People who exercise at home want a workout for legs and arms that spares the knees. They need an elliptical cross trainer: the user stands on two pedals that follow a flat oval and works two handles in time with the feet. Several members of a household share it, from short to tall, so the length of the step must change without tools. The motion must stay smooth at slow speed and the resistance must be set from a display. It stands in a dry room, gets sweat on it, and is moved aside after use by one adult.

It is a middle-priced machine, so cost matters but must not be felt underfoot. The maker builds steel fitness equipment, with its own cutting, machining, forming, welding and coating. Foundries, forges, plastics and rubber moulders, extruders and electronics assemblers supply the rest.

| Need | Target or limit |
|---|---|
| Volume | 2,000 a year |
| User | up to 100 kg, all on one pedal, factor 1.5 against yield |
| Pull on any handle | 400 N, same factor |
| Step length | shortest 480 mm or less, longest 500 mm or more |
| Rise of the foot | 100 to 300 mm |
| Space in use | 1850 x 950 mm, 1900 mm high |
| Mass | 120 kg at most |
| Resistance | at least 200 W at 60 full strides a minute |
| Life | 500 hours at that pace |
| Gap between moving handle and frame | 25 mm or more |
| Supply | stock wall adapter, 9 V, 2 A, 5.5 x 2.1 mm plug |
| Holds | 74 mm bottle; tablet 150 to 170 mm high |
| Standard | EN ISO 20957-1 and -9, home class |

# The design

**1. What a step asks of the machine**

The hard case is 1000 N on one pedal. Through the linkage chosen below I estimate a peak of 155 Nm at the crank, or 155 / 0.0775 = 2.0 kN at the crank pin. The sign reverses during each turn. Life is 500 x 60 x 60 = 1.8 million turns, so welds are judged on fatigue as well as yield.

**2. Hang the pedals instead of rolling them on rails**

With pedal bars on floor rails, the crank throw is half the step: 250 mm for 500 mm. Changing the step then means resetting two turning cranks behind their covers, and the rollers run in floor dust.

I hang each pedal from a swing arm. The ankle pivot is 747 mm below the top axle, and the driving rod joins the arm 240 mm from it. That multiplies the motion about three times, so a 77.5 mm throw is enough.

**3. Change the step by sliding the rod's joint**

A telescopic arm would have to shorten by about 170 mm to go from a 560 to a 430 mm step, and would lift the pedal as much. Moving the rod's joint along the arm takes 40 mm. Holes at 230, 250 and 270 mm give steps of about 560, 480 and 430 mm.

A 12 mm pop pin locks the slider: 2.0 kN / 113 mm² = 18 MPa. Acetal liners guide it. Steel spacers let the fork bolts clamp without crushing the liner, and an 8 mm back plate bridges the fork.

**4. Make the oval with a second link**

The arm's own arc lifts the ankle only about 65 mm. So the pedal arm pivots at the ankle, and a front link from a hanger on the rod rocks it. The pedal's middle then rises about 200 mm at both the longest and the shortest step.

- Pedal arm, S355 box 40 x 50 x 4: 1000 N x 0.47 m = 470 Nm at the ankle, over 7.6 cm³ = 62 MPa.
- Rod, S235 box 40 x 30 x 4: the link's thrust, estimated at 4.0 kN, bends it by about 300 Nm, over 5.0 cm³ = 60 MPa.
- Pivots: two sintered bushes each, 16 mm bore and 16 mm long. The ankle's estimated 4.9 kN gives 4900 / (2 x 16 x 16) = 10 MPa.

**5. Carry the swinging load to the floor on both sides**

The arms hang 150 mm either side of the middle. On a neck alone, each step would bend the upright sideways by 150 Nm, one way and then the other. Stays therefore tie the ends of the 35 mm axle to side tubes that also flank the user.

The main beams are 100 x 50 x 3 box. Each lands on the upright's broad face through an 8 mm doubler, 90 mm wide, which leads the load to the side walls. The neck has 5 mm walls because the axle is welded through them.

At the longest step the rear pedal's middle is about 200 mm behind the rear feet. That tips with 200 Nm, against roughly 600 Nm from the machine's own weight.

**6. Gear up the wheel, then brake it without contact**

On the crankshaft, a 330 mm wheel would have a rim speed of 1 m/s at 60 turns a minute. A 280 mm pulley driving a 38 mm hub gives a little over 7:1 and about 7.4 m/s. Stored energy and eddy-current braking at low speed both grow with the square of speed, so each gains about fifty times. The 12 kg iron wheel holds ½ x 0.15 x 45² = 150 J, more than the 125 J of half a turn at 250 W.

A friction pad would wear and change its drag with heat. Instead, eight magnets on a hinged carrier face an aluminium ring on the rim, 2.7 mm away. A servo cable swings the carrier open by 5 degrees. The belt is tensioned by an idler, so the wheel's axle and the magnet gap stay put.

**7. Hold the crank against reversing torque**

Slit cranks are pinched on 22 mm squares, which leaves no play to hammer. The two 6006 bearings stand 65 mm apart. A 2.0 kN load at the left pin puts 2.0 x 193.5 / 65 = 6.0 kN on the nearer one.

**8. Hands, display and covers**

The handlebars, S355 tube 32 x 2, bolt into sockets on the swing arms and come off for packing. A 400 N pull at the tip, 0.614 m from the socket's mouth, gives 246 Nm over 1.33 cm³ = 185 MPa. Fixed grips on the mast carry pulse contacts. Two ABS shrouds cover the belt and the wheel. With an open ring, fingers could reach the wheel's face at speed, so a 3 mm floor closes each shroud about 18 mm off that face. Its vents are 5 mm holes, too fine for a finger, and let out the brake's heat; a long run at 250 W must show that the brake ring's bond and the magnets stay cool enough behind them.

**How the pieces are made at 2,000 a year**

- Straight frame tubes: sawn, coped, drilled, MIG welded in jigs, powder coated. Stock sections need no tooling.
- Side tubes, stays, arms, bars: mandrel bent, with straights left between bends.
- Plates and brackets: laser cut. Pivot holes are drilled in line after welding.
- Hubs, shafts, pins: turned. Bearing housings are bored after welding.
- Cranks: laser cut from 20 mm plate, broached, bored and slit.
- Flywheel: sand cast, turned, balanced. The upper hub is cast as a 70 mm pad under the riser, so that it feeds the thick root, and is then turned to 38 mm.
- Covers, pedals, pulley, liners, console: injection moulded, with drafted walls and cored posts. The yearly number repays the tools, because posts, ribs and vents need no later work.
- Foam grips: cut straight from extruded tube and slid on.

**Bought:** ball bearings, bushes, 6 PJ belt, idler roller, pop pins, magnets, servo, display, pulse grips, feet, plugs and fasteners.

**Order of assembly**

1. Weld the crank housing into its beam and bore it; weld and coat the frame; press in the cable bushes.
2. Bolt on the stabiliser; fit the servo, crank bearings, magnet carrier and spring.
3. Fit crankshaft and pulley, flywheel and belt; tension the belt; set the magnet gap.
4. Pinch on the cranks; close shrouds and head covers; fit the console and the discs.
5. Put liners and spacers round each swing arm, slide the fork over and bolt it.
6. Pin on rods, front links and pedal arms; slide each linkage onto the top axle and its crank pin.
7. Add side frames, feet and handlebars; level the machine.

**Check against the brief**

The changes asked for in this table and the trade-offs are still missing from the model below; all of them hold up its release.

| Target | Verdict |
|---|---|
| 100 kg on one pedal | To be tested; the lowest estimated factor in steel is about 2.1, where the cheek plates leave the pedal arm; in the acetal liner, a pad 8 mm wide would have only about 1.4 locally, at the edge of the fork's back plate, so the pad is 12 mm wide: 1.4 x 12 / 8 = 2.1 |
| 400 N on a handle | To be tested; factor 1.9 in the handlebar's tube at the socket's mouth, with bolt holes and welds not counted; about 2 in a fixed grip's tube, at 400 x 0.25 / 0.58 = 172 MPa; the holes and welds must be worked out first |
| Step length | Met: about 430 to 560 mm, changed by hand at the pop pins |
| Smooth at slow speed | To be tested; the slider has 0.5 mm of play on its arm and 0.7 mm at its pin, which reversing loads can turn into knocks, so the lock must also clamp the arm |
| Foot rise | Met: about 200 mm |
| Space in use | Met: about 1670 x 865 mm with a pedal fully back; 1690 mm high at the top of the handles' arc |
| Mass | To be weighed; estimate 108 kg |
| Moved by one adult | **Missed**: it rolls on the stabiliser's turning end caps, but lifting the rear takes roughly 480 N, which is heavy; the rear needs castors lowered by a foot lever, whose lift, lock and foot force have to be worked out |
| 200 W | To be tested; estimate 250 W |
| Set from a display | To be tested; keys below the display are wired to the brake's servo |
| 500 hours | To be tested, once belt and crank housing are changed as below |
| 25 mm handle gap | To be measured; about 28 mm as drawn, between a nut on the handlebar's socket and the stay, so the jigs must hold bends and welds within 3 mm |
| Supply | Met: (7.5 W USB + 2 W servo + 0.4 W display) / 9 V = 1.1 A, or 1.8 A of the 2 A with a converter of only 60% efficiency |
| Bottle, tablet | Met: 76 mm of room at the cup's base; tablets of 136 to 192 mm |
| Standard | To be tested |
| Sweat | Not shown; blackened fasteners in the open, as on the handlebars, sliders and covers, can rust, and must become zinc plated or stainless |
| Middle price | Not costed; parts, tools and hours have to be priced before release |

**Trade-offs, and what must change**

- The handle gap hardly changes as the bar swings, because the stay leaves along the same axis. A steeper socket, with its mouth 47.5 mm from the axle's line, would clear the stay by only about 6 mm. The bar's elbow is therefore set low and far back: the mouth passes at 72 mm, and 72 - 19 - 22.5 leaves about 30 mm. The nut beside it comes nearest, at about 28 mm, which leaves 3 mm for the spread of bends and welds.
- The crank housing's welds are the narrowest place for fatigue: an estimated 98 MPa of range against 100. The endurance run must watch them. With 2% in hand under the user's weight, they need a thicker-walled beam, with longer rivet nuts, and deeper welds let into its bevelled bore, worked out afresh: beside the pulley the housing stands only 3 mm proud.
- The pedal tips toe-down by up to about 28 degrees at the shortest step. Its 40 mm rim stops the shoe, but ease on ankles and knees stays open: trials with short and tall users must show it, or the hanger and front link need new lengths.
- The belt's spans hold about 450 N each. A full stamp asks for 155 / 0.14 = 1.1 kN of difference, so the belt can slip and the pedal give way underfoot. It needs more ribs and tension to hold over 1.1 kN, and the wheel's left plate and the shroud over it set further out, as hub and pulley have room for only one rib more. The bearings and the crank housing's welds must then be checked for the pull of both spans together.

design.py (build123d, millimetres) builds the pieces and their assembly, and ends with product, the parts list, where each made piece names the folder of its shop programs. Its other words: bodies: what moves as one, the first standing still; joins: how the copies of a body hold; joints: a tree, each at 0 in the pose drawn; after: joints that move first; holds_by: the pair that keeps a setting, or hand, or load; stops: copies that meet at the end of a range; loops: pins that close a linkage; couples: gears, screws, belts and cables; springs: their two ends; cables: drawn only; order: each copy with the way it comes from, and how far; show: about six seconds of the product at work; carries: the load of its use; yearly: how many are made in a year; spec: the ratings, loads, sizes and flows of such a product. Part 1 of 3:

FILE: design.py
"""Front-drive elliptical trainer with hanging pedals and adjustable stride.

Sizes are given in the side view: x forward, y up, z toward the user's right. SIDE stands that view on the floor.
"""
from functools import cache
from math import acos, asin, atan2, cos, degrees, radians, sqrt, tan

from build123d import *


SIDE = Rot(X=90)
SIDES = RIGHT, LEFT = 1, -1
UP = (Align.CENTER, Align.CENTER, Align.MIN)
DOWN = (Align.CENTER, Align.CENTER, Align.MAX)

# Main axes
AXLE = Vector(0, 1120)
CRANK = Vector(382, 873)
WHEEL = Vector(436, 595)
REAR = Vector(-562, 70)
FRONT = Vector(447, 46)

# Main frame; sections are depth, width, wall, corner radius
BEAM = (100, 50, 3, 5)
BEAM_SLOPE = 21
UPRIGHT_REAR, UPRIGHT_FRONT, UPRIGHT_FOOT, UPRIGHT_TOP = 175, 225, 255, 1090
DOUBLER = (140, 90, 8)  # under each beam, it leads the moment to the upright's side walls
CRANK_BEAM_END = 575
HEAD_LEAN, NECK_TAIL = 32, 30
NECK = (*BEAM[:2], 5, 7)  # the top axle rocks in its side walls at each step, and is welded to both all round, leg 5
MAST_AT, MAST_TOP, MAST_WIRE = 52, 325, (85, 275)
AXLE_D, AXLE_JOURNAL, AXLE_SHOULDER, AXLE_END = 35, 25, 102, 222  # bright bar h9
LEG = (50, 50, 3, 5)
LEG_TOP = Vector(UPRIGHT_FRONT, 295)
LEG_EDGE = (Vector(476, 75), Vector(331, 390))
STABILISER_D, STABILISER_WALL, STABILISER_LENGTH = 76, 2, 644
CAP_D, CAP_LENGTH, CAP_WALL, CAP_RIBS = 92, 58, 3, 18  # the caps turn on the tube: with its rear lifted, the machine rolls on them
RETAINER_HEAD, RETAINER_D, RETAINER_LENGTH, CAP_SCREW = 78, 71.6, 78, 68
CRUSH_TUBE = (14, 2.5)
SADDLE_LENGTH, SADDLE_FROM, SADDLE_ARC, SADDLE_BOLT, SADDLE_PITCH = 190, 28, 172, 172, 150
SHEET, PLATE = 3, 4  # thicknesses and tube walls
WIRE_HOLE, GRIP_WIRE_HOLE = 20, 12  # the plugs of the harness pass the bushes
WIRE_BUSH, GRIP_BUSH = (16.5, WIRE_HOLE + 0.08, 9, 24, 2), (9.5, GRIP_WIRE_HOLE + 0.08, 9, 15, 2)
HARNESS_AT, HARNESS_WAY = (140, 1120), (50, 40, 12)  # a notch in the shrouds' seam, under the head covers
RIVET_HOLE, RIVET_HEAD = 6, 1  # M4 blind rivet nuts

# Side frames
OVAL = (50, 100, 2.5, 24.9)
SLEEVE = (56, 106, 2.5, 27.9)
SLEEVE_LENGTH, SLEEVE_BOLTS = 230, [(75, -16), (75, 16)]  # the bolts work in shear, and have lock nuts
SIDE_SLOPE, SIDE_BEND, SIDE_KNEE, SIDE_SPLAY, SIDE_LENGTH = 45, 190, 416, 3, 988
STAY_D, STAY_WALL, STAY_BEND, STAY_KNEE, STAY_TAIL = 45, 2.5, 110, 336, 84
BRACKET_LENGTH, BRACKET_RISE, BRACKET_LEGS = 104, 44, (52, 30)
COLLAR_LENGTH, COLLAR_SPIGOT, COLLAR_LEAD = 20, 25, 2
FOOT_Z, FOOT_D, FOOT_HEIGHT, FOOT_STUD, FOOT_NUT, BOSS_D = 190, 50, 22, 20, 5, 32

# Linkage
LINK_Z = 150
THROW, CRANK_ANGLE = 77.5, -92
STRIDE_HOLES = (230, 250, 270)  # strides of 559, 482 and 433
SLIDER_REACH, ROD_LENGTH, HANGER, LINK_LENGTH, PEDAL_SPAN = 70, 305, Vector(126, -51), 463, 162
ARM_D, ARM_WALL, ARM_KNEE, ARM_FOOT, ARM_BEND = 38, 2.5, Vector(0, -385), Vector(-90, -742), 300
ARM_HUB_D, ARM_HUB_LENGTH = 50, 72
ARM_BUSH = (25, 32, 25, 39, 3.5)  # flanged sintered bush: bore, outside, length, flange, its thickness
BUSH = (16, 22, 16, 28, 3)
FORK, HUB_D, HUB_LENGTH, END_PLAY, EYE = 50, 40, 43, 0.5, 21
RUNNING_FIT, BEARING_FIT, PRESS_FIT, PLUG_FIT = 0.03, 0.02, 0.05, 0.08
PIN_HOLE = 10.2  # two screws clamp each fork on the ends of its pin
BIG_END_D = 55
HORN = 9  # coped tubes end this far short of the hub's axis
ROD, LINK, PEDAL_TUBE = (40, 30, 4, 6), (20, 25, 2, 3), (40, 50, 4, 6)
BRIDGE, HANGER_VENTS, ROD_VENT = 10, (36, 55), 55
HANGER_FOOT, HANGER_TOP, BRIDGE_LENGTH = 34, 80, 72  # the link thrusts at a slant, so the bridge is long, and is welded to the rod all round, leg 4
PEDAL_ARM_PATH, PEDAL_ARM_BEND = [Vector(128, -25), Vector(-315, -83), Vector(-610, -25)], 250
CHEEK_TAIL = -125  # the welds run out on the pedal arm's neutral axis
PEDAL_FROM_TAIL, PEDAL_SCREWS = 132, [(x, y) for x in (-80, 80) for y in (-42, 42)]

# Slider; a user of 100 kg puts 2 kN across the pop pin that locks it
SLIDER_HALF, LINER_HALF, LINER_BORE, LINER_NOSE = 60, 66, 38.5, 36
SLIDER_BACK = 8  # it bridges the fork under the liner's pad, and stands proud of both plates for a fillet weld, leg 4
SLIDER_BOLTS, COVER_SCREWS = [(29, -45), (29, 45)], (-22, 22)
LINER_SPACER, LINER_POST = (12, 2.5), 17  # the bolts clamp the fork on steel tubes, which back the liner in front
LINER_RIBS, LINER_PAD = (31, LINER_HALF - 1.6), (6, 6)  # between the ribs a pad, 12 wide over both halves, bears on the slider's back
LOCK_THREAD, LOCK_PIN, LOCK_LENGTH, LOCK_TRAVEL, LOCK_BOSS_D = 20, 12, 33, 12, 30
LOCK_SEAT = ARM_D / 2 + 1 + LOCK_LENGTH
LOCK_HOLE, LOCK_NOSE, STOP_HEAD, OVERTRAVEL = 12.7, (7, 5), 8.5, 0.5
STOP_REACH = LINER_HALF + OVERTRAVEL + STOP_HEAD / 2  # at either stop the pin's nose finds its hole; once in, the pin bears before the stop
STOPS = (STRIDE_HOLES[0] - STOP_REACH, STRIDE_HOLES[-1] + STOP_REACH)
COVER_FRONT, COVER_DEPTH, COVER_HALF = 62, 100, 73
COVER_FLOOR = 2  # under the heads of the cover's screws
TICKS, TICK_WIDTH, TICK_DEPTH = [y + COVER_HALF for y in STRIDE_HOLES], 1.5, 0.5  # the stride is read at the cover's lower edge

# Handlebars, from the swing arm's pivot, and fixed grips, from the floor
BAR_D, BAR_WALL, BAR_BEND, FOAM, FOAM_WALL = 32, 2, 70, 3, 3.5
BAR_PATH = [Vector(0, -130, 0), Vector(-155, 102, 270), Vector(110, 487, 202), Vector(141, 535, 45)]  # the low elbow keeps socket and nuts 25 clear of the stay
SOCKET_WALL, SOCKET_START, SOCKET_END, BAR_START, BAR_BOLTS, FOAM_START = 2.6, 8, 145, 52, (75, 125), 215
BRACE = (50, 66, 6)
INNER_D, INNER_FROM_TIP, INNER_PATH = 28, 28, [Vector(23, 347, 92), Vector(-59, 338, 206)]
GRIP_D, GRIP_BEND, SENSOR_LENGTH = 22, 44, 85
SENSOR_SCREW = (12.5, 0, -25)
GRIP_PATH = [Vector(125, 1245, 25), Vector(125, 1245, 90), Vector(-87, 1245, 156), Vector(42, 1397, 82)]

# Drive and brake
BEARING_6006, BEARING_6005, BEARING_6001 = (30, 55, 13, 38.2), (25, 47, 12, 32), (12, 28, 8, 17.6)  # bore, outside, width, inner ring
HOUSING_D, BEAM_BORE, HOUSING_LEFT, HOUSING_RIGHT = 65, 65.2, -28, 50
HOUSING_SEAT, BIG_END_SEAT, WHEEL_SEAT = (size[1] - BEARING_FIT for size in (BEARING_6006, BEARING_6005, BEARING_6001))  # N7
HOUSING_CLIP, BIG_END_CLIP = (47, 58, 2, 2.15), (40, 49.5, 1.75, 1.85)  # DIN 472 55 x 2 and 47 x 1.75: inside, groove, thickness, groove's width
SQUARE, COLLAR_D, FLANGE_SEAT, CRANK_SEAT, CRANK_THICK = 22, 38, -30, 57, 20
CRANK_FACE = CRANK_SEAT + CRANK_THICK
CRANK_HALF, CRANK_TAIL, PINCH_X, SLIT = 30, -45, -27, 2  # a pinch bolt draws the slit crank onto all four flats
CIRCLIP_GROOVE, CIRCLIP_Z = (28.6, 1.6), HOUSING_RIGHT + 0.2  # DIN 471 30 x 1.5
CRANK_PIN_D, CRANK_PIN_SPIGOT = 32, 30
CRANK_WASHER, SHAFT_WASHER, CRANK_TAP = (10.5, 30, 2.5), (10.5, 32, 6), (10, 25)  # the first is ISO 7093 M10
DISC_D, DISC_SCREWS = 236, [(-38, 18), (38, -18)]
FLANGE_D, FLANGE_THICK, FLANGE_PILOT, PULLEY_BOLT_CIRCLE = 90, 8, 46, 35
BELT_Z = FLANGE_SEAT - FLANGE_THICK
PULLEY_D, PULLEY_WIDTH, PULLEY_WEB, SENSOR_RADIUS = 280, 18, 4, 100
BELT_RIBS, RIB_PITCH, RIB_DEPTH, BELT_BACK = 6, 2.34, 1.8, 2  # ISO 9982 PJ
IDLER, IDLER_AT, IDLER_SLOT = (50, 20, 18, 24), Vector(24, 80), (10, 48)  # roller and sleeve, each across and long; places from the flywheel's axis
IDLER_SHOE, IDLER_LUG, LUG_X, BELT_SCREW = (25, 10), (25, 12, 10), 62, 50
WHEEL_D, WHEEL_RIM, WHEEL_CROWN, WHEEL_HUB_D, WHEEL_HUB, WHEEL_BORE = 330, 17, 23, 38, 46, 22
BRAKE_RING, BOND = 1.5, 0.1  # the eddy currents run in an endless aluminium ring, warmed and bonded over the iron rim
SPINDLE_WAIST, SPINDLE_END, SPINDLE_THREAD = 15, 74, 20
CARRIER, CARRIER_RADIUS, CARRIER_WRAP, CARRIER_TAIL = (6, 24), 176, 32, 140
CARRIER_ENDS, CARRIER_HUB_D, CARRIER_SWING = (-178, 150), 22, 5
SERVO_TURN = 220
CARRIER_PIVOT = Vector(-166, CARRIER_TAIL + CARRIER[0] / 2 + CARRIER_HUB_D / 2)
STOP_X, STOP_NUT, CABLE_X = 122, 5.2, 143
MAGNETS, MAGNET_PITCH, MAGNET = 8, 7.2, (20, 5)
SPRING_D, SPRING_WIRE, SPRING_COILS, SPRING_FREE = 11, 1.2, 24, 95
SPRING_FITTED = CRANK.Y - BEAM[0] / 2 - STOP_NUT - WHEEL.Y - CARRIER_TAIL - CARRIER[0] / 2  # up to the lower nut of the stop bolt
SERVO_X, SERVO_SCREWS, DRUM_RADIUS, DRUM_HEIGHT = 525, [(x, y) for x in (-38, 38) for y in (-15, 15)], 7, 22

# Mouldings. Outlines are corners (x, y, radius); levels are (height, inset of all edges or of each)
WALL = 3
PANEL = [(110, 400, 20), (292, 400, 60), (620, 690, 90), (616, 1062, 172), (110, 1140, 60)]
PANEL_LEVELS = [(0, 0), (20, 1), (48, (2.5, 2.5, 2.5, 2.5, 42)), (80, (10, 30, 76, 52, 110))]
SKIRT = [(85, 243, 25), (388, 224, 35), (428, 372, 20), (240, 480, 20), (85, 430, 40)]
SKIRT_LEVELS = [(0, 0), (31, 1.6), (51, (2.6, 2.6, 2.6, 2.6, 45)), (59, (11, 11, 11, 11, 75))]
RING = [(253, 0), (250.3, 52), (246, 57), (228, 57), (170, 36), (161.7, 32)]  # inside the last point, a floor closes it over the wheel's face
VENTS = [[(256, 490), (277, 468), (512, 655), (524, 742), (505, 762), (262, 530)], [(309, 277), (380, 273), (393, 351), (268, 378)],
         [(380, 462), (463, 452), (575, 551), (575, 635)]]
VENT_D, VENT_PITCH = 5, 11
SHROUD_SCREWS = [(386, 1073), (555, 1003), (596, 828)] + [tuple(WHEEL + Vector(237, 0).rotate(Axis.Z, a))[:2] for a in (16, -30, -78)]
UPRIGHT_SCREWS, LEG_SCREW = [(205, 560), (205, 850)], (283, 286)
POWER_SOCKET = (95, 16)  # up the skirt's front edge and left of the seam, clear of the linkage
HEAD_COVER = [(112, 950, 20), (215, 945, 20), (272, 1128, 20), (30, 1236, 25), (-100, 1105, 68)]
HEAD_LEVELS = [(0, 0), (30, 1.6), (40, 6), (45, 14)]
HEAD_BOSS = [(54, 28), (44, 68), (42, 80), (37, 90), (27, 100)]
HEAD_SCREW, NECK_SCREW = (33, 1196), (110, 1050)
POCKET_D, POST_D, PILOT = 9, 13.5, 3.4  # screw posts
PEDAL = [(-200, -76, 68), (196, -76, 50), (196, 76, 50), (-200, 76, 68)]
PEDAL_SKIRT, PEDAL_FLOOR, PEDAL_RIM, PEDAL_WALL = 28, 30, 70, 3.5
HOLDER = [(-41, -41, 40), (41, -41, 22), (41, 41, 22), (-41, 41, 40)]
HOLDER_HEIGHT, HOLDER_FOOT, HOLDER_BACK, HOLDER_SCREWS, STANDOFF_D = 180, 717, 106, (835, 880), 14

# Console, about its middle
CONSOLE_AT, CONSOLE_WALL, CONSOLE_FRONT, CONSOLE_BACK = 318, 2.5, 16, 28
CONSOLE = [(-92, -110, 14), (92, -110, 14), (92, 110, 14), (-92, 110, 14)]
CONSOLE_WIRE = (0, MAST_WIRE[1] - CONSOLE_AT)
WINDOW, WINDOW_Y, DISPLAY_BACK = (156, 95), 33, 2.8
KEY, KEYS_Y, KEY_PITCH = (24, 17), -47, (28, 23)
KEYS = [(i * KEY_PITCH[0], KEYS_Y + j * KEY_PITCH[1] / 2) for j in (1, -1) for i in range(-2, 3)]
BOARD, BOARD_Y, BOARD_Z, USB_Y = (172, 94, 1.6), -29, 4.9, 3
PLUGS = {"supply": (-27, KEYS_Y), "reed": (-14, KEYS_Y), "servo": (5, KEYS_Y), "pulse": (26, KEYS_Y), "display": (-20, 10)}
BOARD_SCREWS = [(x, y) for x in (-80, 80) for y in (-70, -25)]
CASE_SCREWS = [(-60, -86), (60, -86), (-70, 96), (70, 96)]
MOUNT_SCREWS = [(x, y) for x in (-45, 45) for y in (-75, -8)]
TABLET_BAR, TABLET_FOOT, TABLET_TOP, TABLET_HOOK = (4, 55), 14, 248, (32, 20)
TABLET_SCREW, TABLET_TRAVEL, TABLET_LIP = (0, 82), 56, (120, 8)  # it takes tablets from 136 to 192 high


def polar(length, angle):
    return Vector(length, 0).rotate(Axis.Z, angle)


def heading(v):
    return degrees(atan2(v.Y, v.X))


def toward(a, b, length):
    return a + (b - a).normalized() * length


def at(point, z=0, angle=0):
    x, y = tuple(point)[:2]
    return Pos(x, y, z) * Rot(Z=angle)


def point(place, *xyz):
    return (place * Pos(*xyz)).position


def handed(points, s):
    return [Vector(p.X, p.Y, s * p.Z) for p in points]


def outward(s):
    return Rot(X=0 if s > 0 else 180)


def knee(a, first, b, second):
    """Where a link from a meets a link from b."""
    span = (b - a).length
    return a + polar(first, heading(b - a) - degrees(acos((first**2 + span**2 - second**2) / (2 * first * span))))


def linkage(s):
    """Places of one side's crank, swing arm, slider, rod, front link and pedal arm."""
    crank = at(CRANK, 0, CRANK_ANGLE + 90 * (1 - s))
    pin, lug = point(crank, THROW, 0), Vector(SLIDER_REACH, -STRIDE_HOLES[0])
    wrist = knee(AXLE, lug.length, pin, ROD_LENGTH)
    arm = at(AXLE, s * LINK_Z, heading(wrist - AXLE) - heading(lug))
    rod = at(wrist, s * LINK_Z, heading(pin - wrist))
    top, foot = point(rod, HANGER), point(arm, ARM_FOOT)
    toe = knee(foot, PEDAL_SPAN, top, LINK_LENGTH)
    return crank, arm, arm * Pos(0, lug.Y), rod, at(top, s * LINK_Z, heading(toe - top)), at(foot, s * LINK_Z, heading(toe - foot))


crank, arm, slider, rod, link, pedal_arm = ({s: linkage(s)[k] for s in SIDES} for k in range(6))
HEAD = at(AXLE, 0, -HEAD_LEAN)
REAR_SEAT, FRONT_SEAT = UPRIGHT_REAR - DOUBLER[2], UPRIGHT_FRONT + DOUBLER[2]
BEAM_LENGTH = (REAR_SEAT - REAR.X) / cos(radians(BEAM_SLOPE))
NECK_LENGTH = REAR_SEAT / cos(radians(HEAD_LEAN))
LEG_LENGTH, LEG_SLOPE = (LEG_TOP - FRONT).length, heading(LEG_TOP - FRONT)
SADDLE_R = STABILISER_D / 2 + SHEET
COLLAR_Z = AXLE_SHOULDER + ARM_HUB_LENGTH + 2 * ARM_BUSH[4] + 2 * END_PLAY
SIDE_PATH = [Vector(2, 0), Vector(SIDE_KNEE, 0), Vector(SIDE_KNEE, 0) + polar(SIDE_LENGTH, 90 + SIDE_SPLAY)]
side_tube = {s: Location(Plane(REAR, x_dir=(0, 0, s), z_dir=polar(s, SIDE_SLOPE + 90))) for s in SIDES}
CROSSING = {s: point(side_tube[s], toward(SIDE_PATH[2], SIDE_PATH[1], -BRACKET_RISE)) for s in SIDES}
STAY_LEG = CROSSING[RIGHT] - AXLE - Vector(0, 0, STAY_KNEE)
STAY_PATH = [Vector(COLLAR_Z + COLLAR_LENGTH, 0), Vector(STAY_KNEE, 0),
             Vector(STAY_KNEE, 0) + Vector(STAY_LEG.Z, Vector(STAY_LEG.X, STAY_LEG.Y).length).normalized() * (STAY_LEG.length + STAY_TAIL)]
FOOT_SEAT = REAR - polar(OVAL[0] / 2, SIDE_SLOPE)
BOSS_HEIGHT = FOOT_SEAT.Y - FOOT_HEIGHT - FOOT_NUT
SOCKET_ANGLE = (BAR_PATH[1] - BAR_PATH[0]).get_angle(Vector(0, 1))


def socket_plane(s):
    """x along the handlebar socket, y along its bolts."""
    root, elbow = handed(BAR_PATH[:2], s)
    along = (elbow - root).normalized()
    return Plane(root, x_dir=along, z_dir=Vector(0, 1) - along * along.Y)


def inner_plane(s):
    """At the root of the inner grip, z along the handlebar's top."""
    corner, tip = handed(BAR_PATH[2:], s)
    root, along = toward(tip, corner, INNER_FROM_TIP), (tip - corner).normalized()
    away = handed(INNER_PATH, s)[0] - root
    return Plane(root, x_dir=away - along * away.dot(along), z_dir=along)


def bar_path(s):
    points = handed(BAR_PATH, s)
    return [toward(points[0], points[1], BAR_START), *points[1:]]


def inner_path(s):
    return [Vector(), *(inner_plane(s).to_local_coords(p) for p in handed(INNER_PATH, s))]


def shortened(path, start, end):
    return [toward(path[0], path[1], start), *path[1:-1], toward(path[-1], path[-2], end)]


def bend_plane(path):
    """At the start of a path: z along it, x toward its first bend."""
    along, after = (path[1] - path[0]).normalized(), path[2] - path[1]
    return Plane(path[0], x_dir=after - along * after.dot(along), z_dir=along)


def section(w, h, wall=0, r=0):
    """Flat bar (w, h) or box tube (w, h, wall, corner radius)."""
    with BuildSketch() as shape:
        RectangleRounded(w, h, r) if r else Rectangle(w, h)
        if wall:
            RectangleRounded(w - 2 * wall, h - 2 * wall, r - wall, mode=Mode.SUBTRACT)
    return shape.sketch


def annulus(d, wall):
    with BuildSketch() as shape:
        Circle(d / 2)
        Circle(d / 2 - wall, mode=Mode.SUBTRACT)
    return shape.sketch


def sawn(profile, start, end, mitres=(0, 0)):
    """A length of stock along x."""
    with BuildPart() as stock:
        with BuildSketch(Plane.YZ.offset(start - 100)):
            add(profile)
        extrude(amount=end - start + 200)
        split(bisect_by=Plane((start, 0, 0), z_dir=polar(1, -mitres[0])))
        split(bisect_by=Plane((end, 0, 0), z_dir=polar(-1, -mitres[1])))
    return stock.part


def bent(profile, path, radius):
    with BuildPart() as tube:
        with BuildLine() as centre:
            FilletPolyline(path, radius=radius)
        with BuildSketch(bend_plane(path)):
            add(profile)
        sweep(path=centre.wire())
    return tube.part


def rolled(inside, thickness, width, arc):
    with BuildPart() as strip:
        with BuildSketch(Plane.XZ):
            with Locations((inside, 0)):
                Rectangle(thickness, width, align=(Align.MIN, Align.CENTER))
        revolve(axis=Axis.Z, revolution_arc=arc)
    return strip.part


def turned(profile):
    """A profile of (radius, z) turned about z."""
    with BuildPart() as body:
        with BuildSketch(Plane.XZ):
            Polygon(*profile, align=None)
        revolve(axis=Axis.Z)
    return body.part


def rounded(corners):
    with BuildSketch() as shape:
        with BuildLine():
            FilletPolyline([c[:2] for c in corners], radius=[c[2] for c in corners], close=True)
        make_face()
    return shape.sketch


def oblong(length, width, r, y=0):
    return [(i * length / 2, y + j * width / 2, r) for i, j in ((-1, -1), (1, -1), (1, 1), (-1, 1))]


def plate(corners, thickness, holes=()):
    """A flat piece with holes (x, y, d)."""
    with BuildPart() as flat:
        with BuildSketch():
            add(rounded(corners))
            for x, y, d in holes:
                with Locations((x, y)):
                    Circle(d / 2, mode=Mode.SUBTRACT)
        extrude(amount=thickness, dir=(0, 0, 1))
    return flat.part


def drill(start, along, d, depth):
    return Solid.make_cylinder(d / 2, depth, Plane(Vector(start), z_dir=along))


def cross_hole(centre, along, d, reach=60):
    return drill(Vector(centre) - Vector(along) * reach, along, d, 2 * reach)

def drilled(blank, holes):
    """The blank less its holes: (start, direction, diameter, depth)."""
    with BuildPart() as piece:
        add(blank)
        add([drill(*hole) for hole in holes], mode=Mode.SUBTRACT)
    return piece.part


def inset(corners, widths):
    """The outline, anticlockwise, with each edge moved in by its width."""
    points = [Vector(c[:2]) for c in corners]
    normals = [polar(1, heading(b - a) + 90) for a, b in zip(points, points[1:] + points[:1])]
    moved = []
    for k, p in enumerate(points):
        m, n, a, b = normals[k - 1], normals[k], widths[k - 1], widths[k]
        shift = Vector(a * n.Y - b * m.Y, b * m.X - a * n.X) / m.cross(n).Z
        moved.append((p.X + shift.X, p.Y + shift.Y, max(corners[k][2] - min(a, b), 2)))
    return moved


def hull(corners, levels, wall=0):
    """A moulded body, lofted through its levels; with wall, the room inside it."""
    with BuildPart() as body:
        for k, (z, widths) in enumerate(levels):
            top = k == len(levels) - 1
            widths = widths if isinstance(widths, tuple) else (widths,) * len(corners)
            insets = [max(w + 0.4 * wall, below + 0.1) for w, below in zip(widths, insets)] if top and wall else [w + wall for w in widths]
            with BuildSketch(Plane.XY.offset(z - (wall if top else wall / 2 if k else abs(wall)))):
                add(rounded(inset(corners, insets)))
        loft(ruled=True)
    return body.part

def block(length, width, z0, z1, draft=3):
    """A box that narrows from z0 to z1."""
    with BuildPart() as body:
        with BuildSketch(Plane.XY.offset(z0)):
            Rectangle(length, width)
        extrude(amount=z1 - z0, taper=draft)
    return body.part


def post(place, d, z0, z1):
    """A drafted post or core pin, of diameter d at its tip z0."""
    return at(place) * turned([(0, z0), (d / 2, z0), (d / 2 + abs(z1 - z0) * tan(radians(0.6)), z1), (0, z1)])


def prism(plane, outline, length):
    with BuildPart() as body:
        with BuildSketch(plane):
            Polygon(*outline, align=None)
        extrude(amount=length, dir=plane.z_dir)
    return body.part


def screwed(skin, screws, top):
    """Posts inside the skin and holes through them, for screws (place, foot, seat, hole) that sit in pockets."""
    posts = [post(p, POST_D, max(seat - WALL, foot), top) & skin for p, foot, seat, d in screws]
    posts += [post(p, POCKET_D, foot, seat - 1) for p, foot, seat, d in screws if seat - foot > WALL]
    holes = [post(p, POCKET_D, seat, top) for p, foot, seat, d in screws]
    return posts, holes + [post(p, d, foot - 0.1, seat + 1) for p, foot, seat, d in screws]


# Main frame

UPRIGHT_X = (UPRIGHT_REAR + UPRIGHT_FRONT) / 2
UPRIGHT_HOLES = [((y, UPRIGHT_X - x, s * BEAM[0] / 2), (0, 0, -s), RIVET_HOLE, 9) for x, y in UPRIGHT_SCREWS for s in SIDES]
NECK_HOLES = [(point(HEAD.inverse(), *NECK_SCREW, s * NECK[1] / 2), (0, 0, -s), 4, 9) for s in SIDES]
MAST_HOLES = [((MAST_WIRE[0], -BEAM[0] / 2, 0), (0, 1, 0), WIRE_HOLE, 14), ((MAST_WIRE[1], BEAM[0] / 2, 0), (0, -1, 0), WIRE_HOLE, 14),
              (point((HEAD * at((MAST_AT, 0), 0, 90)).inverse(), GRIP_PATH[0]), (0, 0, -1), GRIP_WIRE_HOLE, 56)]
REED_SCREWS = (-9, 9)
CRANK_BEAM_HOLES = ([((WHEEL.X + STOP_X - CRANK.X, -BEAM[0] / 2, 0), (0, 1, 0), 6.6, 14)]
                    + [((SERVO_X - CRANK.X + x, BEAM[0] / 2, z), (0, -1, 0), RIVET_HOLE, 9) for x, z in SERVO_SCREWS]
                    + [((SENSOR_RADIUS + 10, y, -BEAM[1] / 2), (0, 0, 1), RIVET_HOLE, 9) for y in REED_SCREWS])
SLEEVE_HOLES = [((s * x, -SLEEVE[0] / 2, z), (0, 1, 0), 9, SLEEVE[0] + 6) for x, z in SLEEVE_BOLTS for s in SIDES]
BEAM_MITRES = (BEAM_SLOPE - SIDE_SLOPE, BEAM_SLOPE)
LEG_START, LEG_MITRES = 28, (0, LEG_SLOPE - 180)
SADDLE_HOLES = [(polar(SADDLE_R, SADDLE_BOLT - SADDLE_FROM) + (0, 0, s * SADDLE_PITCH / 2), polar(-1, SADDLE_BOLT - SADDLE_FROM), 9, 9) for s in SIDES]
STANDOFF_HOLES = [((0, 0, 0), (0, 0, -1), 4, 14)]
STAY_SCREW_Z = COLLAR_Z + COLLAR_LENGTH / 2
AXLE_HOLES = [((AXLE_JOURNAL / 2, 0, s * STAY_SCREW_Z), (-1, 0, 0), 8, 30) for s in SIDES]


def make_centre_beam():
    with BuildPart() as beam:
        add(sawn(section(*BEAM), HORN, BEAM_LENGTH, BEAM_MITRES))
        with BuildSketch():
            RectangleRounded(SLEEVE[0], SLEEVE[1], SLEEVE[3], rotation=SIDE_SLOPE - BEAM_SLOPE)
        extrude(amount=BEAM[1], both=True, mode=Mode.SUBTRACT)
    return beam.part


def make_rear_sleeve():
    return drilled(sawn(section(*SLEEVE), -SLEEVE_LENGTH / 2, SLEEVE_LENGTH / 2), SLEEVE_HOLES)


def make_upright():
    return drilled(sawn(section(BEAM[1], BEAM[0], *BEAM[2:]), UPRIGHT_FOOT, UPRIGHT_TOP), UPRIGHT_HOLES)


def make_doubler():
    return plate(oblong(*DOUBLER[:2], 8), DOUBLER[2])


def make_neck():
    with BuildPart() as neck:
        add(drilled(sawn(section(*NECK), -NECK_TAIL, NECK_LENGTH, (0, -HEAD_LEAN)), NECK_HOLES))
        Hole(AXLE_D / 2)
    return neck.part


AXLE_PROFILE = [((AXLE_JOURNAL - RUNNING_FIT) / 2 - 1, AXLE_END), ((AXLE_JOURNAL - RUNNING_FIT) / 2, AXLE_END - 1),
                ((AXLE_JOURNAL - RUNNING_FIT) / 2, AXLE_SHOULDER), (AXLE_D / 2, AXLE_SHOULDER)]


def both_ends(profile):
    return [(0, profile[0][1]), *profile, *((r, -z) for r, z in profile[::-1]), (0, -profile[0][1])]


def make_top_axle():
    return drilled(turned(both_ends(AXLE_PROFILE)), AXLE_HOLES)


def make_mast():
    return drilled(sawn(section(*BEAM), BEAM[0] / 2, MAST_TOP), MAST_HOLES)


def make_console_plate():
    holes = [(x, y, 4.5) for x, y in MOUNT_SCREWS] + [(*CONSOLE_WIRE, WIRE_HOLE)]
    return plate(oblong(116, 93, 8, -41.5), SHEET, holes)


def make_crank_beam():
    with BuildPart() as beam:
        add(drilled(sawn(section(*BEAM), FRONT_SEAT - CRANK.X, CRANK_BEAM_END - CRANK.X), CRANK_BEAM_HOLES))
        Hole(BEAM_BORE / 2)
    return beam.part


def housing(d, seat, ends, grooves, clip):
    """A bearing housing, bored right through; the grooves for its circlips begin at these heights."""
    low, high = ends
    with BuildPart() as tube:
        add(turned([(d / 2, low), (d / 2, high), (seat / 2 + 0.5, high), (seat / 2, high - 0.5), (seat / 2, low + 0.5), (seat / 2 + 0.5, low)]))
        with Locations(*[(0, 0, z) for z in grooves]):
            Cylinder(clip[1] / 2, clip[3], align=UP, mode=Mode.SUBTRACT)
    return tube.part


HOUSING = (HOUSING_D, HOUSING_SEAT, (HOUSING_LEFT, HOUSING_RIGHT),
           (HOUSING_LEFT + BEARING_6006[2], HOUSING_RIGHT - BEARING_6006[2] - HOUSING_CLIP[3]), HOUSING_CLIP)


def make_crank_housing():
    return housing(*HOUSING)


def make_flywheel_plate():
    """One blank serves both sides; the left one carries the idler."""
    rear, front, slot = UPRIGHT_X + 15 - WHEEL.X, LUG_X + 18, BEARING_6001[0] + 0.4
    with BuildPart() as bracket:
        add(plate([(rear, 0, 8), (-60, -20, 20), (22, -20, 6), (front, 55, 20), (front, 108, 10), (-81, 108, 40), (-160, 175, 20), (rear, 175, 8)], PLATE,
                  [(CARRIER_PIVOT.X, CARRIER_PIVOT.Y, PIN_HOLE)]))
        with BuildSketch():
            with Locations((0, BEARING_6001[0] / 2 - 25)):
                SlotOverall(50, slot, rotation=90)  # the belt draws the axle into its end, which sets the magnet gap
            with Locations((sum(IDLER_SLOT) / 2, IDLER_AT.Y)):
                SlotCenterToCenter(IDLER_SLOT[1] - IDLER_SLOT[0], 10.5)
        extrude(amount=PLATE, mode=Mode.SUBTRACT)
    return bracket.part


LUG_HOLES, SHOE_HOLES = [((0, 0, 0), (1, 0, 0), 6, IDLER_LUG[2] + 5)], [((0, 0, 0), (1, 0, 0), 10.5, IDLER_SHOE[1] + 5)]


def make_idler_lug():
    return drilled(sawn(section(*IDLER_LUG[:2]), 0, IDLER_LUG[2]), LUG_HOLES)


def make_idler_shoe():
    return drilled(sawn(section(IDLER_SHOE[0], IDLER_SHOE[0]), 0, IDLER_SHOE[1]), SHOE_HOLES)


def make_leg_tube():
    with BuildPart() as leg:
        add(sawn(section(*LEG), LEG_START, LEG_LENGTH, LEG_MITRES))
        Hole(SADDLE_R)
    return leg.part


def make_leg_plate():
    foot, top = (tuple(p)[:2] for p in LEG_EDGE)
    with BuildPart() as gusset:
        add(plate([(UPRIGHT_FRONT, top[1], 2), (UPRIGHT_FRONT, LEG_TOP.Y - 10, 2), (FRONT.X - 10, FRONT.Y, 2), (*foot, 0), (*top, 8)],
                  SHEET, [(*LEG_SCREW, RIVET_HOLE), (FRONT.X, FRONT.Y, 2 * SADDLE_R)]))
    return gusset.part


LEG_STRIP = (12, (LEG_EDGE[1] - LEG_EDGE[0]).length - 10)


def make_leg_strip():
    return sawn(section(SHEET, LEG[1]), *LEG_STRIP)


def make_saddle():
    return drilled(rolled(STABILISER_D / 2, SHEET, SADDLE_LENGTH, SADDLE_ARC), SADDLE_HOLES)


def make_standoff():
    with BuildPart() as standoff:
        Cylinder(STANDOFF_D / 2, UPRIGHT_REAR - HOLDER_BACK, align=DOWN)
    return drilled(standoff.part, STANDOFF_HOLES)


def grip_tip(s):
    """At the free end of a fixed grip: z out of it, x away from the user."""
    return Location(bend_plane(handed(GRIP_PATH, s)[::-1])) * outward(LEFT)


def grip_holes(s):
    return [(point(grip_tip(s), GRIP_D / 2, 0, SENSOR_SCREW[2]), point(grip_tip(s), -1, 0) - grip_tip(s).position, 2.3, 7)]


def make_fixed_grip(s):
    return drilled(bent(annulus(GRIP_D, BAR_WALL), handed(GRIP_PATH, s), GRIP_BEND), grip_holes(s))


def grip_foam_path(s):
    return shortened(handed(GRIP_PATH, s)[1:], 40, SENSOR_LENGTH - WALL)


def make_grip_foam(s):
    return bent(annulus(GRIP_D + 2 * FOAM, FOAM_WALL), grip_foam_path(s), GRIP_BEND)


# Stabiliser and side frames

CAP_MOUTH = STABILISER_LENGTH / 2 + END_PLAY + CAP_WALL - CAP_LENGTH
RETAINER_Z = CAP_MOUTH + CAP_LENGTH + END_PLAY
RETAINER_HOLES = [((RETAINER_D / 2, 0, -CAP_SCREW), (-1, 0, 0), 3.6, 11)]
STABILISER_HOLES = ([((s * SADDLE_PITCH / 2, STABILISER_D / 2, 0), (0, -1, 0), CRUSH_TUBE[0], 84) for s in SIDES]
                    + [((s * (RETAINER_Z - CAP_SCREW), -STABILISER_D / 2, 0), (0, 1, 0), 2.8, 7) for s in SIDES])
CRUSH_LENGTH = STABILISER_D - 0.7
SIDE_HOLES = [((x, -OVAL[0] / 2, z), (0, 1, 0), 9, OVAL[0] + 6) for x, z in SLEEVE_BOLTS]
COLLAR_HOLES = [((STAY_D / 2, 0, COLLAR_LENGTH / 2), (-1, 0, 0), 8.5, STAY_D / 2)]
COLLAR_PROFILE = [(STAY_D / 2 - STAY_WALL - 1.2, COLLAR_LENGTH + COLLAR_SPIGOT), (STAY_D / 2 - STAY_WALL - 0.2, COLLAR_LENGTH + COLLAR_SPIGOT - 1),
                  (STAY_D / 2 - STAY_WALL - 0.2, COLLAR_LENGTH), (STAY_D / 2, COLLAR_LENGTH), (STAY_D / 2, 0)]
COLLAR_BORE = AXLE_JOURNAL + 0.2
COLLAR_MOUTH = [(COLLAR_BORE / 2 + COLLAR_LEAD, 0), (COLLAR_BORE / 2, 2 * COLLAR_LEAD)]


def make_stabiliser():
    return drilled(sawn(annulus(STABILISER_D, STABILISER_WALL), -STABILISER_LENGTH / 2, STABILISER_LENGTH / 2), STABILISER_HOLES)


def make_crush_tube():
    return sawn(annulus(*CRUSH_TUBE), 0, CRUSH_LENGTH)


def cup(d, height, wall=0):
    """The body of a round cap; with wall, the room inside it."""
    r = d / 2 - wall
    return turned([(0, -wall), (r, -wall), (r - height * 0.018, height - 4 - wall / 2), (r - height * 0.018 - 4 + wall / 2, height - wall), (0, height - wall)])


def make_stabiliser_cap():
    with BuildPart() as cap:
        add(cup(CAP_D, CAP_LENGTH))
        add(cup(CAP_D, CAP_LENGTH, CAP_WALL), mode=Mode.SUBTRACT)
        with BuildPart() as ribs:
            with PolarLocations(CAP_D / 2 - 3, CAP_RIBS, start_angle=180 / CAP_RIBS):
                add(block(16, 2.6, CAP_LENGTH - 1, 0, 0.5))
            add(cup(CAP_D, CAP_LENGTH, CAP_WALL / 2), mode=Mode.INTERSECT)
            add(post((0, 0), STABILISER_D + 0.5, CAP_LENGTH - CAP_WALL, -1), mode=Mode.SUBTRACT)
        with PolarLocations(CAP_D / 2 + 11.5, CAP_RIBS):
            add(drill((0, 0, -1), (-0.018, 0, 1), 24, CAP_LENGTH + 2), mode=Mode.SUBTRACT)  # flutes
        add(post((0, 0), RETAINER_D + 1, CAP_LENGTH - CAP_WALL - 1, CAP_LENGTH + 1), mode=Mode.SUBTRACT)
    return cap.part


def make_retainer_shell():
    r, head, draft = RETAINER_D / 2, RETAINER_HEAD / 2, RETAINER_LENGTH * tan(radians(0.6))
    return turned([(0, CAP_WALL), (head - 1.5, CAP_WALL), (head, 1.5), (head, 0), (r, 0), (r - draft, -RETAINER_LENGTH), (r - draft - 1.6, -RETAINER_LENGTH),
                   (r - 2 * draft - 1.6, 0), (0, 0)])


def make_cap_retainer():
    return drilled(make_retainer_shell(), RETAINER_HOLES)


def make_side_tube():
    return drilled(bent(section(*OVAL), SIDE_PATH, SIDE_BEND), SIDE_HOLES)


def make_stay():
    return bent(annulus(STAY_D, STAY_WALL), STAY_PATH, STAY_BEND)


def make_stay_bracket():
    half = BRACKET_LENGTH / 2
    with BuildPart() as bracket:
        with BuildSketch(Plane.YZ):
            with Locations((0, 100)):
                add(section(STAY_D + 2 * SHEET, 200, SHEET, 2 * SHEET))
        extrude(amount=half, both=True)
        add(prism(Plane.XZ.offset(-50), [(-half, 0), (half, 0), (half, BRACKET_LEGS[1]), (-half, BRACKET_LEGS[0])], 100), mode=Mode.INTERSECT)
    return bracket.part


def make_stay_collar():
    return drilled(turned([*COLLAR_PROFILE, *COLLAR_MOUTH, (COLLAR_BORE / 2, COLLAR_PROFILE[0][1])]), COLLAR_HOLES)


BOSS_HOLES = [((0, 0, 0), (1, 0, 0), 10, BOSS_HEIGHT + 12)]


def make_foot_boss():
    with BuildSketch() as bar:
        Circle(BOSS_D / 2)
    return drilled(sawn(bar.sketch, 0, BOSS_HEIGHT, (0, SIDE_SLOPE)), BOSS_HOLES)


# Swing arms and handlebars

ARM_PATH = shortened([Vector(), ARM_KNEE, ARM_FOOT], 14, HORN)
LOCK_HOLES = [((0, -y, ARM_D / 2), (0, 0, -1), LOCK_HOLE, 44) for y in STRIDE_HOLES]
STOP_HOLES = [((0, -y, ARM_D / 2), (0, 0, -1), 5.3, 44) for y in STOPS]
SOCKET_COPE = Vector(1, 0).rotate(Axis.Y, -SOCKET_ANGLE)
SOCKET_HOLES = [((x, ARM_D / 2, 0), (0, -1, 0), 8.5, 44) for x in BAR_BOLTS]


def bar_holes(s):
    plane = socket_plane(s)
    return [(plane.from_local_coords((x, BAR_D / 2, 0)), -plane.y_dir, 8.5, 38) for x in BAR_BOLTS]


def make_swing_arm():
    with BuildPart() as tube:
        add(drilled(bent(annulus(ARM_D, ARM_WALL), ARM_PATH, ARM_BEND), LOCK_HOLES + STOP_HOLES))
        Hole(ARM_HUB_D / 2, ARM_D)
        with Locations(ARM_FOOT):
            Hole(HUB_D / 2, ARM_D)
        with Locations(*[(-ARM_D / 2, -y) for y in TICKS]):
            Box(2 * TICK_DEPTH, TICK_WIDTH, ARM_D, mode=Mode.SUBTRACT)
    return tube.part


def sleeve(d, bore, length):
    with BuildPart() as tube:
        Cylinder(d / 2, length)
        Hole(bore / 2)
    return tube.part


def make_arm_hub():
    return sleeve(ARM_HUB_D, ARM_BUSH[1], ARM_HUB_LENGTH)


def make_pivot_hub():
    return sleeve(HUB_D, BUSH[1], HUB_LENGTH)


def make_socket():
    with BuildPart() as socket:
        add(drilled(sawn(annulus(ARM_D, SOCKET_WALL), SOCKET_START, SOCKET_END), SOCKET_HOLES))
        add(cross_hole((0, 0, 0), SOCKET_COPE, ARM_D, 100), mode=Mode.SUBTRACT)
    return socket.part


def make_brace():
    low, high, thickness = BRACE
    out = [y * tan(radians(SOCKET_ANGLE)) - ARM_D / 2 / cos(radians(SOCKET_ANGLE)) for y in (low + 10, high + 10)]
    return plate([(ARM_D / 2, low + 10, 1), (out[0], low + 10, 1), (out[1], high + 10, 1), (ARM_D / 2, high + 10, 1)], thickness)


def make_handlebar(s):
    return drilled(bent(annulus(BAR_D, BAR_WALL), bar_path(s), BAR_BEND), bar_holes(s))


def bar_foam_path(s):
    return shortened(handed(BAR_PATH, s), FOAM_START, INNER_FROM_TIP + 32)


def make_bar_foam(s):
    return bent(annulus(BAR_D + 2 * FOAM, FOAM_WALL), bar_foam_path(s), BAR_BEND)


def make_inner_grip(s):
    with BuildPart() as grip:
        add(bent(annulus(INNER_D, BAR_WALL), shortened(inner_path(s), HORN, 0), BAR_BEND))
        Hole(BAR_D / 2, 2 * BAR_D)
    return grip.part


def make_inner_foam(s):
    return bent(annulus(INNER_D + 2 * FOAM, FOAM_WALL), shortened(inner_path(s), 34, 0), BAR_BEND)

# Sliders

def make_slider_plate():
    rear = -FORK / 2 - PLATE
    holes = [(0, 0, LOCK_THREAD + 1), (SLIDER_REACH, 0, PIN_HOLE)] + [(x, y, 6.6) for x, y in SLIDER_BOLTS]
    return plate([(rear, -SLIDER_HALF, 3), (40, -SLIDER_HALF, 10), (SLIDER_REACH + EYE, -12, 18), (SLIDER_REACH + EYE, 12, 18),
                  (40, SLIDER_HALF, 10), (rear, SLIDER_HALF, 3)], PLATE, holes)


def make_slider_back():
    return plate(oblong(FORK, 2 * SLIDER_HALF, 1), SLIDER_BACK, [(0, y, 4) for y in COVER_SCREWS])


LOCK_BOSS_LENGTH = LOCK_SEAT - FORK / 2 - PLATE

def make_lock_boss():
    return sleeve(LOCK_BOSS_D, LOCK_THREAD, LOCK_BOSS_LENGTH)


def make_liner():
    """Half of the plain bearing in which the swing arm slides."""
    with BuildPart() as liner:
        add(cross_hole((0, 0, 0), (0, 1, 0), LINER_BORE + 2 * WALL, LINER_HALF - 1))
        with Locations(((LINER_NOSE - FORK / 2) / 2, 0)):
            with Locations(*[(0, s * y) for y in LINER_RIBS for s in SIDES]):
                add(block(LINER_NOSE + FORK / 2, 3.2, 0, FORK / 2, 0.6))
        with Locations(*[((LINER_PAD[0] - FORK) / 2, s * sum(LINER_RIBS) / 2) for s in SIDES]):
            add(block(LINER_PAD[0], LINER_RIBS[1] - LINER_RIBS[0], 0, LINER_PAD[1], 0.6))
        with Locations((LINER_NOSE - 8, 0)):
            add(block(15, 2 * LINER_HALF - 2, 0, WALL, 0))
        add([post(p, LINER_POST, FORK / 2, 0) for p in SLIDER_BOLTS])
        split(bisect_by=Plane.XY)
        add(cross_hole((0, 0, 0), (0, 1, 0), LINER_BORE, 100), mode=Mode.SUBTRACT)
        add([post(p, LINER_SPACER[0] + 0.2, -1, FORK) for p in SLIDER_BOLTS] + [post((0, 0), LOCK_THREAD + 1, 0, FORK)], mode=Mode.SUBTRACT)
    return liner.part


def make_liner_spacer():
    return sleeve(LINER_SPACER[0], LINER_SPACER[0] - 2 * LINER_SPACER[1], FORK)


def slider_cover_body(wall=0):
    return hull(oblong(2 * COVER_HALF, 88, 12), [(0, 0), (COVER_DEPTH - 11, 2.6), (COVER_DEPTH, (16, 9, 16, 9))], wall)


def slider_cover_openings():
    """The tapered cheeks, and the ways for swing arm, lock and wrist pin."""
    cheeks = [prism(Plane.XZ.offset(-60), [(s * 28, -1), (s * 56, 16), (s * 68, 42), (s * 80, 48), (s * 80, -1)], 120) for s in SIDES]
    way = prism(Plane.YZ.offset(-80), [(-30, -1), (30, -1), (27, 76), (10, 89), (-10, 89), (-27, 76)], 160)
    lock = prism(Plane.XZ, [(-20, -1), (20, -1), (17, 70), (8, 80), (-8, 80), (-17, 70)], 60)
    wrist = prism(Plane.XZ.offset(-60), [(-17, -1), (17, -1), (8, 8), (-8, 8)], 60)
    return [*cheeks, way, lock, wrist]


COVER_SEAT = COVER_FRONT + FORK / 2 + SLIDER_BACK
SLIDER_COVER_SCREWS = [((x, 0), COVER_SEAT, COVER_SEAT + COVER_FLOOR, 4.5) for x in COVER_SCREWS]


def make_slider_cover():
    posts, holes = screwed(slider_cover_body(WALL / 2), SLIDER_COVER_SCREWS, COVER_DEPTH + 1)
    with BuildPart() as cover:
        add(slider_cover_body())
        add([slider_cover_body(WALL), *slider_cover_openings()], mode=Mode.SUBTRACT)
        add(posts)
        add(holes, mode=Mode.SUBTRACT)
    return cover.part


# Rods, links and pedals

def coped(profile, length, far_hub=HUB_D):
    with BuildPart() as tube:
        add(sawn(section(*profile), HORN, length - HORN))
        Hole(HUB_D / 2)
        with Locations((length, 0)):
            Hole(far_hub / 2)
    return tube.part


ROD_HOLES = [((ROD_VENT, 0, ROD[1] / 2), (0, 0, -1), 5, ROD[1] + 4)]
BIG_END = (BIG_END_D, BIG_END_SEAT, (-HUB_LENGTH / 2, HUB_LENGTH / 2), (-BEARING_6005[2] / 2 - BIG_END_CLIP[3], BEARING_6005[2] / 2), BIG_END_CLIP)


def make_rod():
    return drilled(coped(ROD, ROD_LENGTH, BIG_END_D), ROD_HOLES)


def make_big_end():
    return housing(*BIG_END)


def make_front_link():
    return coped(LINK, LINK_LENGTH)


def make_hanger_plate():
    top = ROD[0] / 2 + BRIDGE - HANGER.Y
    return plate([(-HANGER_FOOT / 2, -EYE, EYE - 1), (HANGER_FOOT / 2, -EYE, EYE - 1), (HANGER_TOP / 2, top, 2), (-HANGER_TOP / 2, top, 2)], PLATE,
                 [(0, 0, PIN_HOLE)] + [(0, y, 4) for y in HANGER_VENTS])


def make_hanger_bridge():
    return plate(oblong(BRIDGE_LENGTH, FORK, 1), BRIDGE)


def make_pedal_arm():
    return bent(section(*PEDAL_TUBE), PEDAL_ARM_PATH, PEDAL_ARM_BEND)


def make_cheek():
    return plate([(CHEEK_TAIL, -63, 4), (-30, -56, 100), (PEDAL_SPAN + EYE, -26, 20), (PEDAL_SPAN + EYE, 28, 20), (60, 8, 250), (-EYE, 26, 20), (-27, -32, 25),
                  (CHEEK_TAIL, -54, 4)], PLATE, [(0, 0, PIN_HOLE), (PEDAL_SPAN, 0, PIN_HOLE)])


def make_pedal_plate():
    return plate(oblong(210, 110, 12), SHEET, [(x, y, 4.5) for x, y in PEDAL_SCREWS])


def pedal_body(wall=0):
    return hull(PEDAL, [(-PEDAL_SKIRT, 0), (PEDAL_FLOOR - 6, (1, 1, 1, 16)), (PEDAL_FLOOR, (1.15, 1.15, 1.15, 26))], wall)


def pedal_arch():
    return prism(Plane.XZ.offset(-100), [(-110, -PEDAL_SKIRT - 1), (220, -PEDAL_SKIRT - 1), (220, 13), (130, 2), (0, 2)], 200)


def make_pedal():
    with BuildPart() as pedal:
        add(pedal_body())
        add([pedal_body(PEDAL_WALL), pedal_arch()], mode=Mode.SUBTRACT)
        with BuildPart() as ribs:
            with Locations(*[(x, 0) for x in range(-100, 101, 40)]):
                add(block(2.4, 160, PEDAL_FLOOR, 0, 0.6))
            with Locations(*[(-10, y) for y in (-20, 20)]):
                add(block(320, 2.4, PEDAL_FLOOR, 0, 0.6))
            add([post(p, 9, 0, PEDAL_FLOOR) for p in PEDAL_SCREWS])
            add(pedal_body(PEDAL_WALL / 2), mode=Mode.INTERSECT)
        add([post(p, PILOT - 0.2, PEDAL_FLOOR - PEDAL_WALL, -1) for p in PEDAL_SCREWS], mode=Mode.SUBTRACT)
        with BuildPart() as rim:
            add(hull(PEDAL, [(PEDAL_FLOOR, (1.15, 1.15, 1.15, 26)), (PEDAL_RIM, (1.9, 1.9, 1.9, 27))]))
            add(hull(PEDAL, [(PEDAL_FLOOR, (5.6, 5.6, 5.6, 30)), (PEDAL_RIM, (4.9, 4.9, 4.9, 29))]), mode=Mode.SUBTRACT)
            add(prism(Plane.XZ.offset(-100), [(-112, PEDAL_FLOOR), (200, PEDAL_FLOOR), (200, PEDAL_RIM), (-35, PEDAL_RIM - 5), (-60, PEDAL_RIM - 11)], 200),
                mode=Mode.INTERSECT)
        with BuildSketch(Plane.XY.offset(PEDAL_FLOOR)):
            for x in range(-155, 160, 22):
                SlotArc(RadiusArc((x + 18, -50), (x + 18, 50), 80), 4)
        extrude(amount=1.5, dir=(0, 0, 1))
    return pedal.part


PIN_D, PIN_TAP = BUSH[0] - RUNNING_FIT, (10, 20)
LINK_PIN_LENGTH, CARRIER_PIN_LENGTH = FORK, BEAM[0]


def end_taps(half, tap=PIN_TAP):
    return [((0, 0, s * half), (0, 0, -s), *tap) for s in SIDES]


def pin_profile(length):
    return [(PIN_D / 2 - 0.5, length / 2), (PIN_D / 2, length / 2 - 0.5)]


def make_link_pin():
    return drilled(turned(both_ends(pin_profile(LINK_PIN_LENGTH))), end_taps(LINK_PIN_LENGTH / 2))


# Drive

SHAFT_END = CRANK_FACE - 1.5
SHAFT_R = (BEARING_6006[0] - RUNNING_FIT) / 2  # it slides through both bearings, and is set in retaining compound
FLANGE_R, FLANGE_LENGTH = (BEARING_6006[0] + PRESS_FIT) / 2, CRANK_SEAT + FLANGE_SEAT - 0.5
FLANGE_LEAD = [(SHAFT_R - 0.2, -SHAFT_END), (SHAFT_R - 0.2, -CRANK_SEAT), (FLANGE_R, 1 - CRANK_SEAT)]
FLANGE_PROFILE = [(FLANGE_PILOT / 2 - 1, FLANGE_LENGTH), (FLANGE_PILOT / 2, FLANGE_LENGTH - 1), (FLANGE_PILOT / 2, FLANGE_THICK), (FLANGE_D / 2, FLANGE_THICK)]
FLANGE_BORE = [(BEARING_6006[0] / 2 + 0.8, 0), (BEARING_6006[0] / 2, 0.8), (BEARING_6006[0] / 2, FLANGE_LENGTH)]
PULLEY_BORE = FLANGE_PILOT + 0.1
CRANK_PIN_SHOULDER = LINK_Z - BEARING_6005[2] / 2 - CRANK_FACE
CRANK_PIN_END, JOURNAL_R = CRANK_PIN_SHOULDER + BEARING_6005[2] - 0.5, (BEARING_6005[0] - BEARING_FIT) / 2
CRANK_PIN_JOURNAL = [(JOURNAL_R - 0.8, CRANK_PIN_END), (JOURNAL_R, CRANK_PIN_END - 0.8), (JOURNAL_R, CRANK_PIN_SHOULDER),
                     (CRANK_PIN_D / 2 - 1, CRANK_PIN_SHOULDER), (CRANK_PIN_D / 2, CRANK_PIN_SHOULDER - 1)]
SPIGOT_R, SPIGOT_END = (CRANK_PIN_SPIGOT + PRESS_FIT) / 2, 2 - CRANK_THICK  # the press fit takes the bending; the weld lies at the back, in the recess
CRANK_PIN_TAIL = [(SPIGOT_R - 0.5, SPIGOT_END), (SPIGOT_R, SPIGOT_END + 1), (SPIGOT_R, 0), (CRANK_PIN_D / 2, 0)]
PULLEY_BOLTS = [tuple(polar(PULLEY_BOLT_CIRCLE, a))[:2] for a in range(30, 360, 60)]
RIM_R = WHEEL_D / 2 - BRAKE_RING - BOND
SPINDLE_SHOULDER = WHEEL_HUB - BEARING_6001[2]
SPINDLE_PROFILE = [(BEARING_6001[0] / 2 - 1.2, SPINDLE_END), (BEARING_6001[0] / 2, SPINDLE_END - 1.2), (BEARING_6001[0] / 2, SPINDLE_SHOULDER),
                   (SPINDLE_WAIST / 2, SPINDLE_SHOULDER)]
WHEEL_PROFILE = [(WHEEL_BORE / 2, SPINDLE_SHOULDER), (WHEEL_SEAT / 2, SPINDLE_SHOULDER), (WHEEL_SEAT / 2, WHEEL_HUB), (WHEEL_HUB_D / 2, WHEEL_HUB),
                 (WHEEL_HUB_D / 2, WHEEL_CROWN / 2 + 8), (WHEEL_HUB_D / 2 + 4, WHEEL_CROWN / 2 + 8), (WHEEL_HUB_D / 2 + 9, WHEEL_CROWN / 2), (RIM_R, WHEEL_RIM / 2)]
GROOVES = [BELT_Z + (k - (BELT_RIBS - 1) / 2) * RIB_PITCH for k in range(BELT_RIBS)]
GROOVE_FLOOR, GROOVE_ANGLE = 0.6, 40
DISC_TAPS = [((*p, CRANK_THICK), (0, 0, -1), 5, 14) for p in DISC_SCREWS]
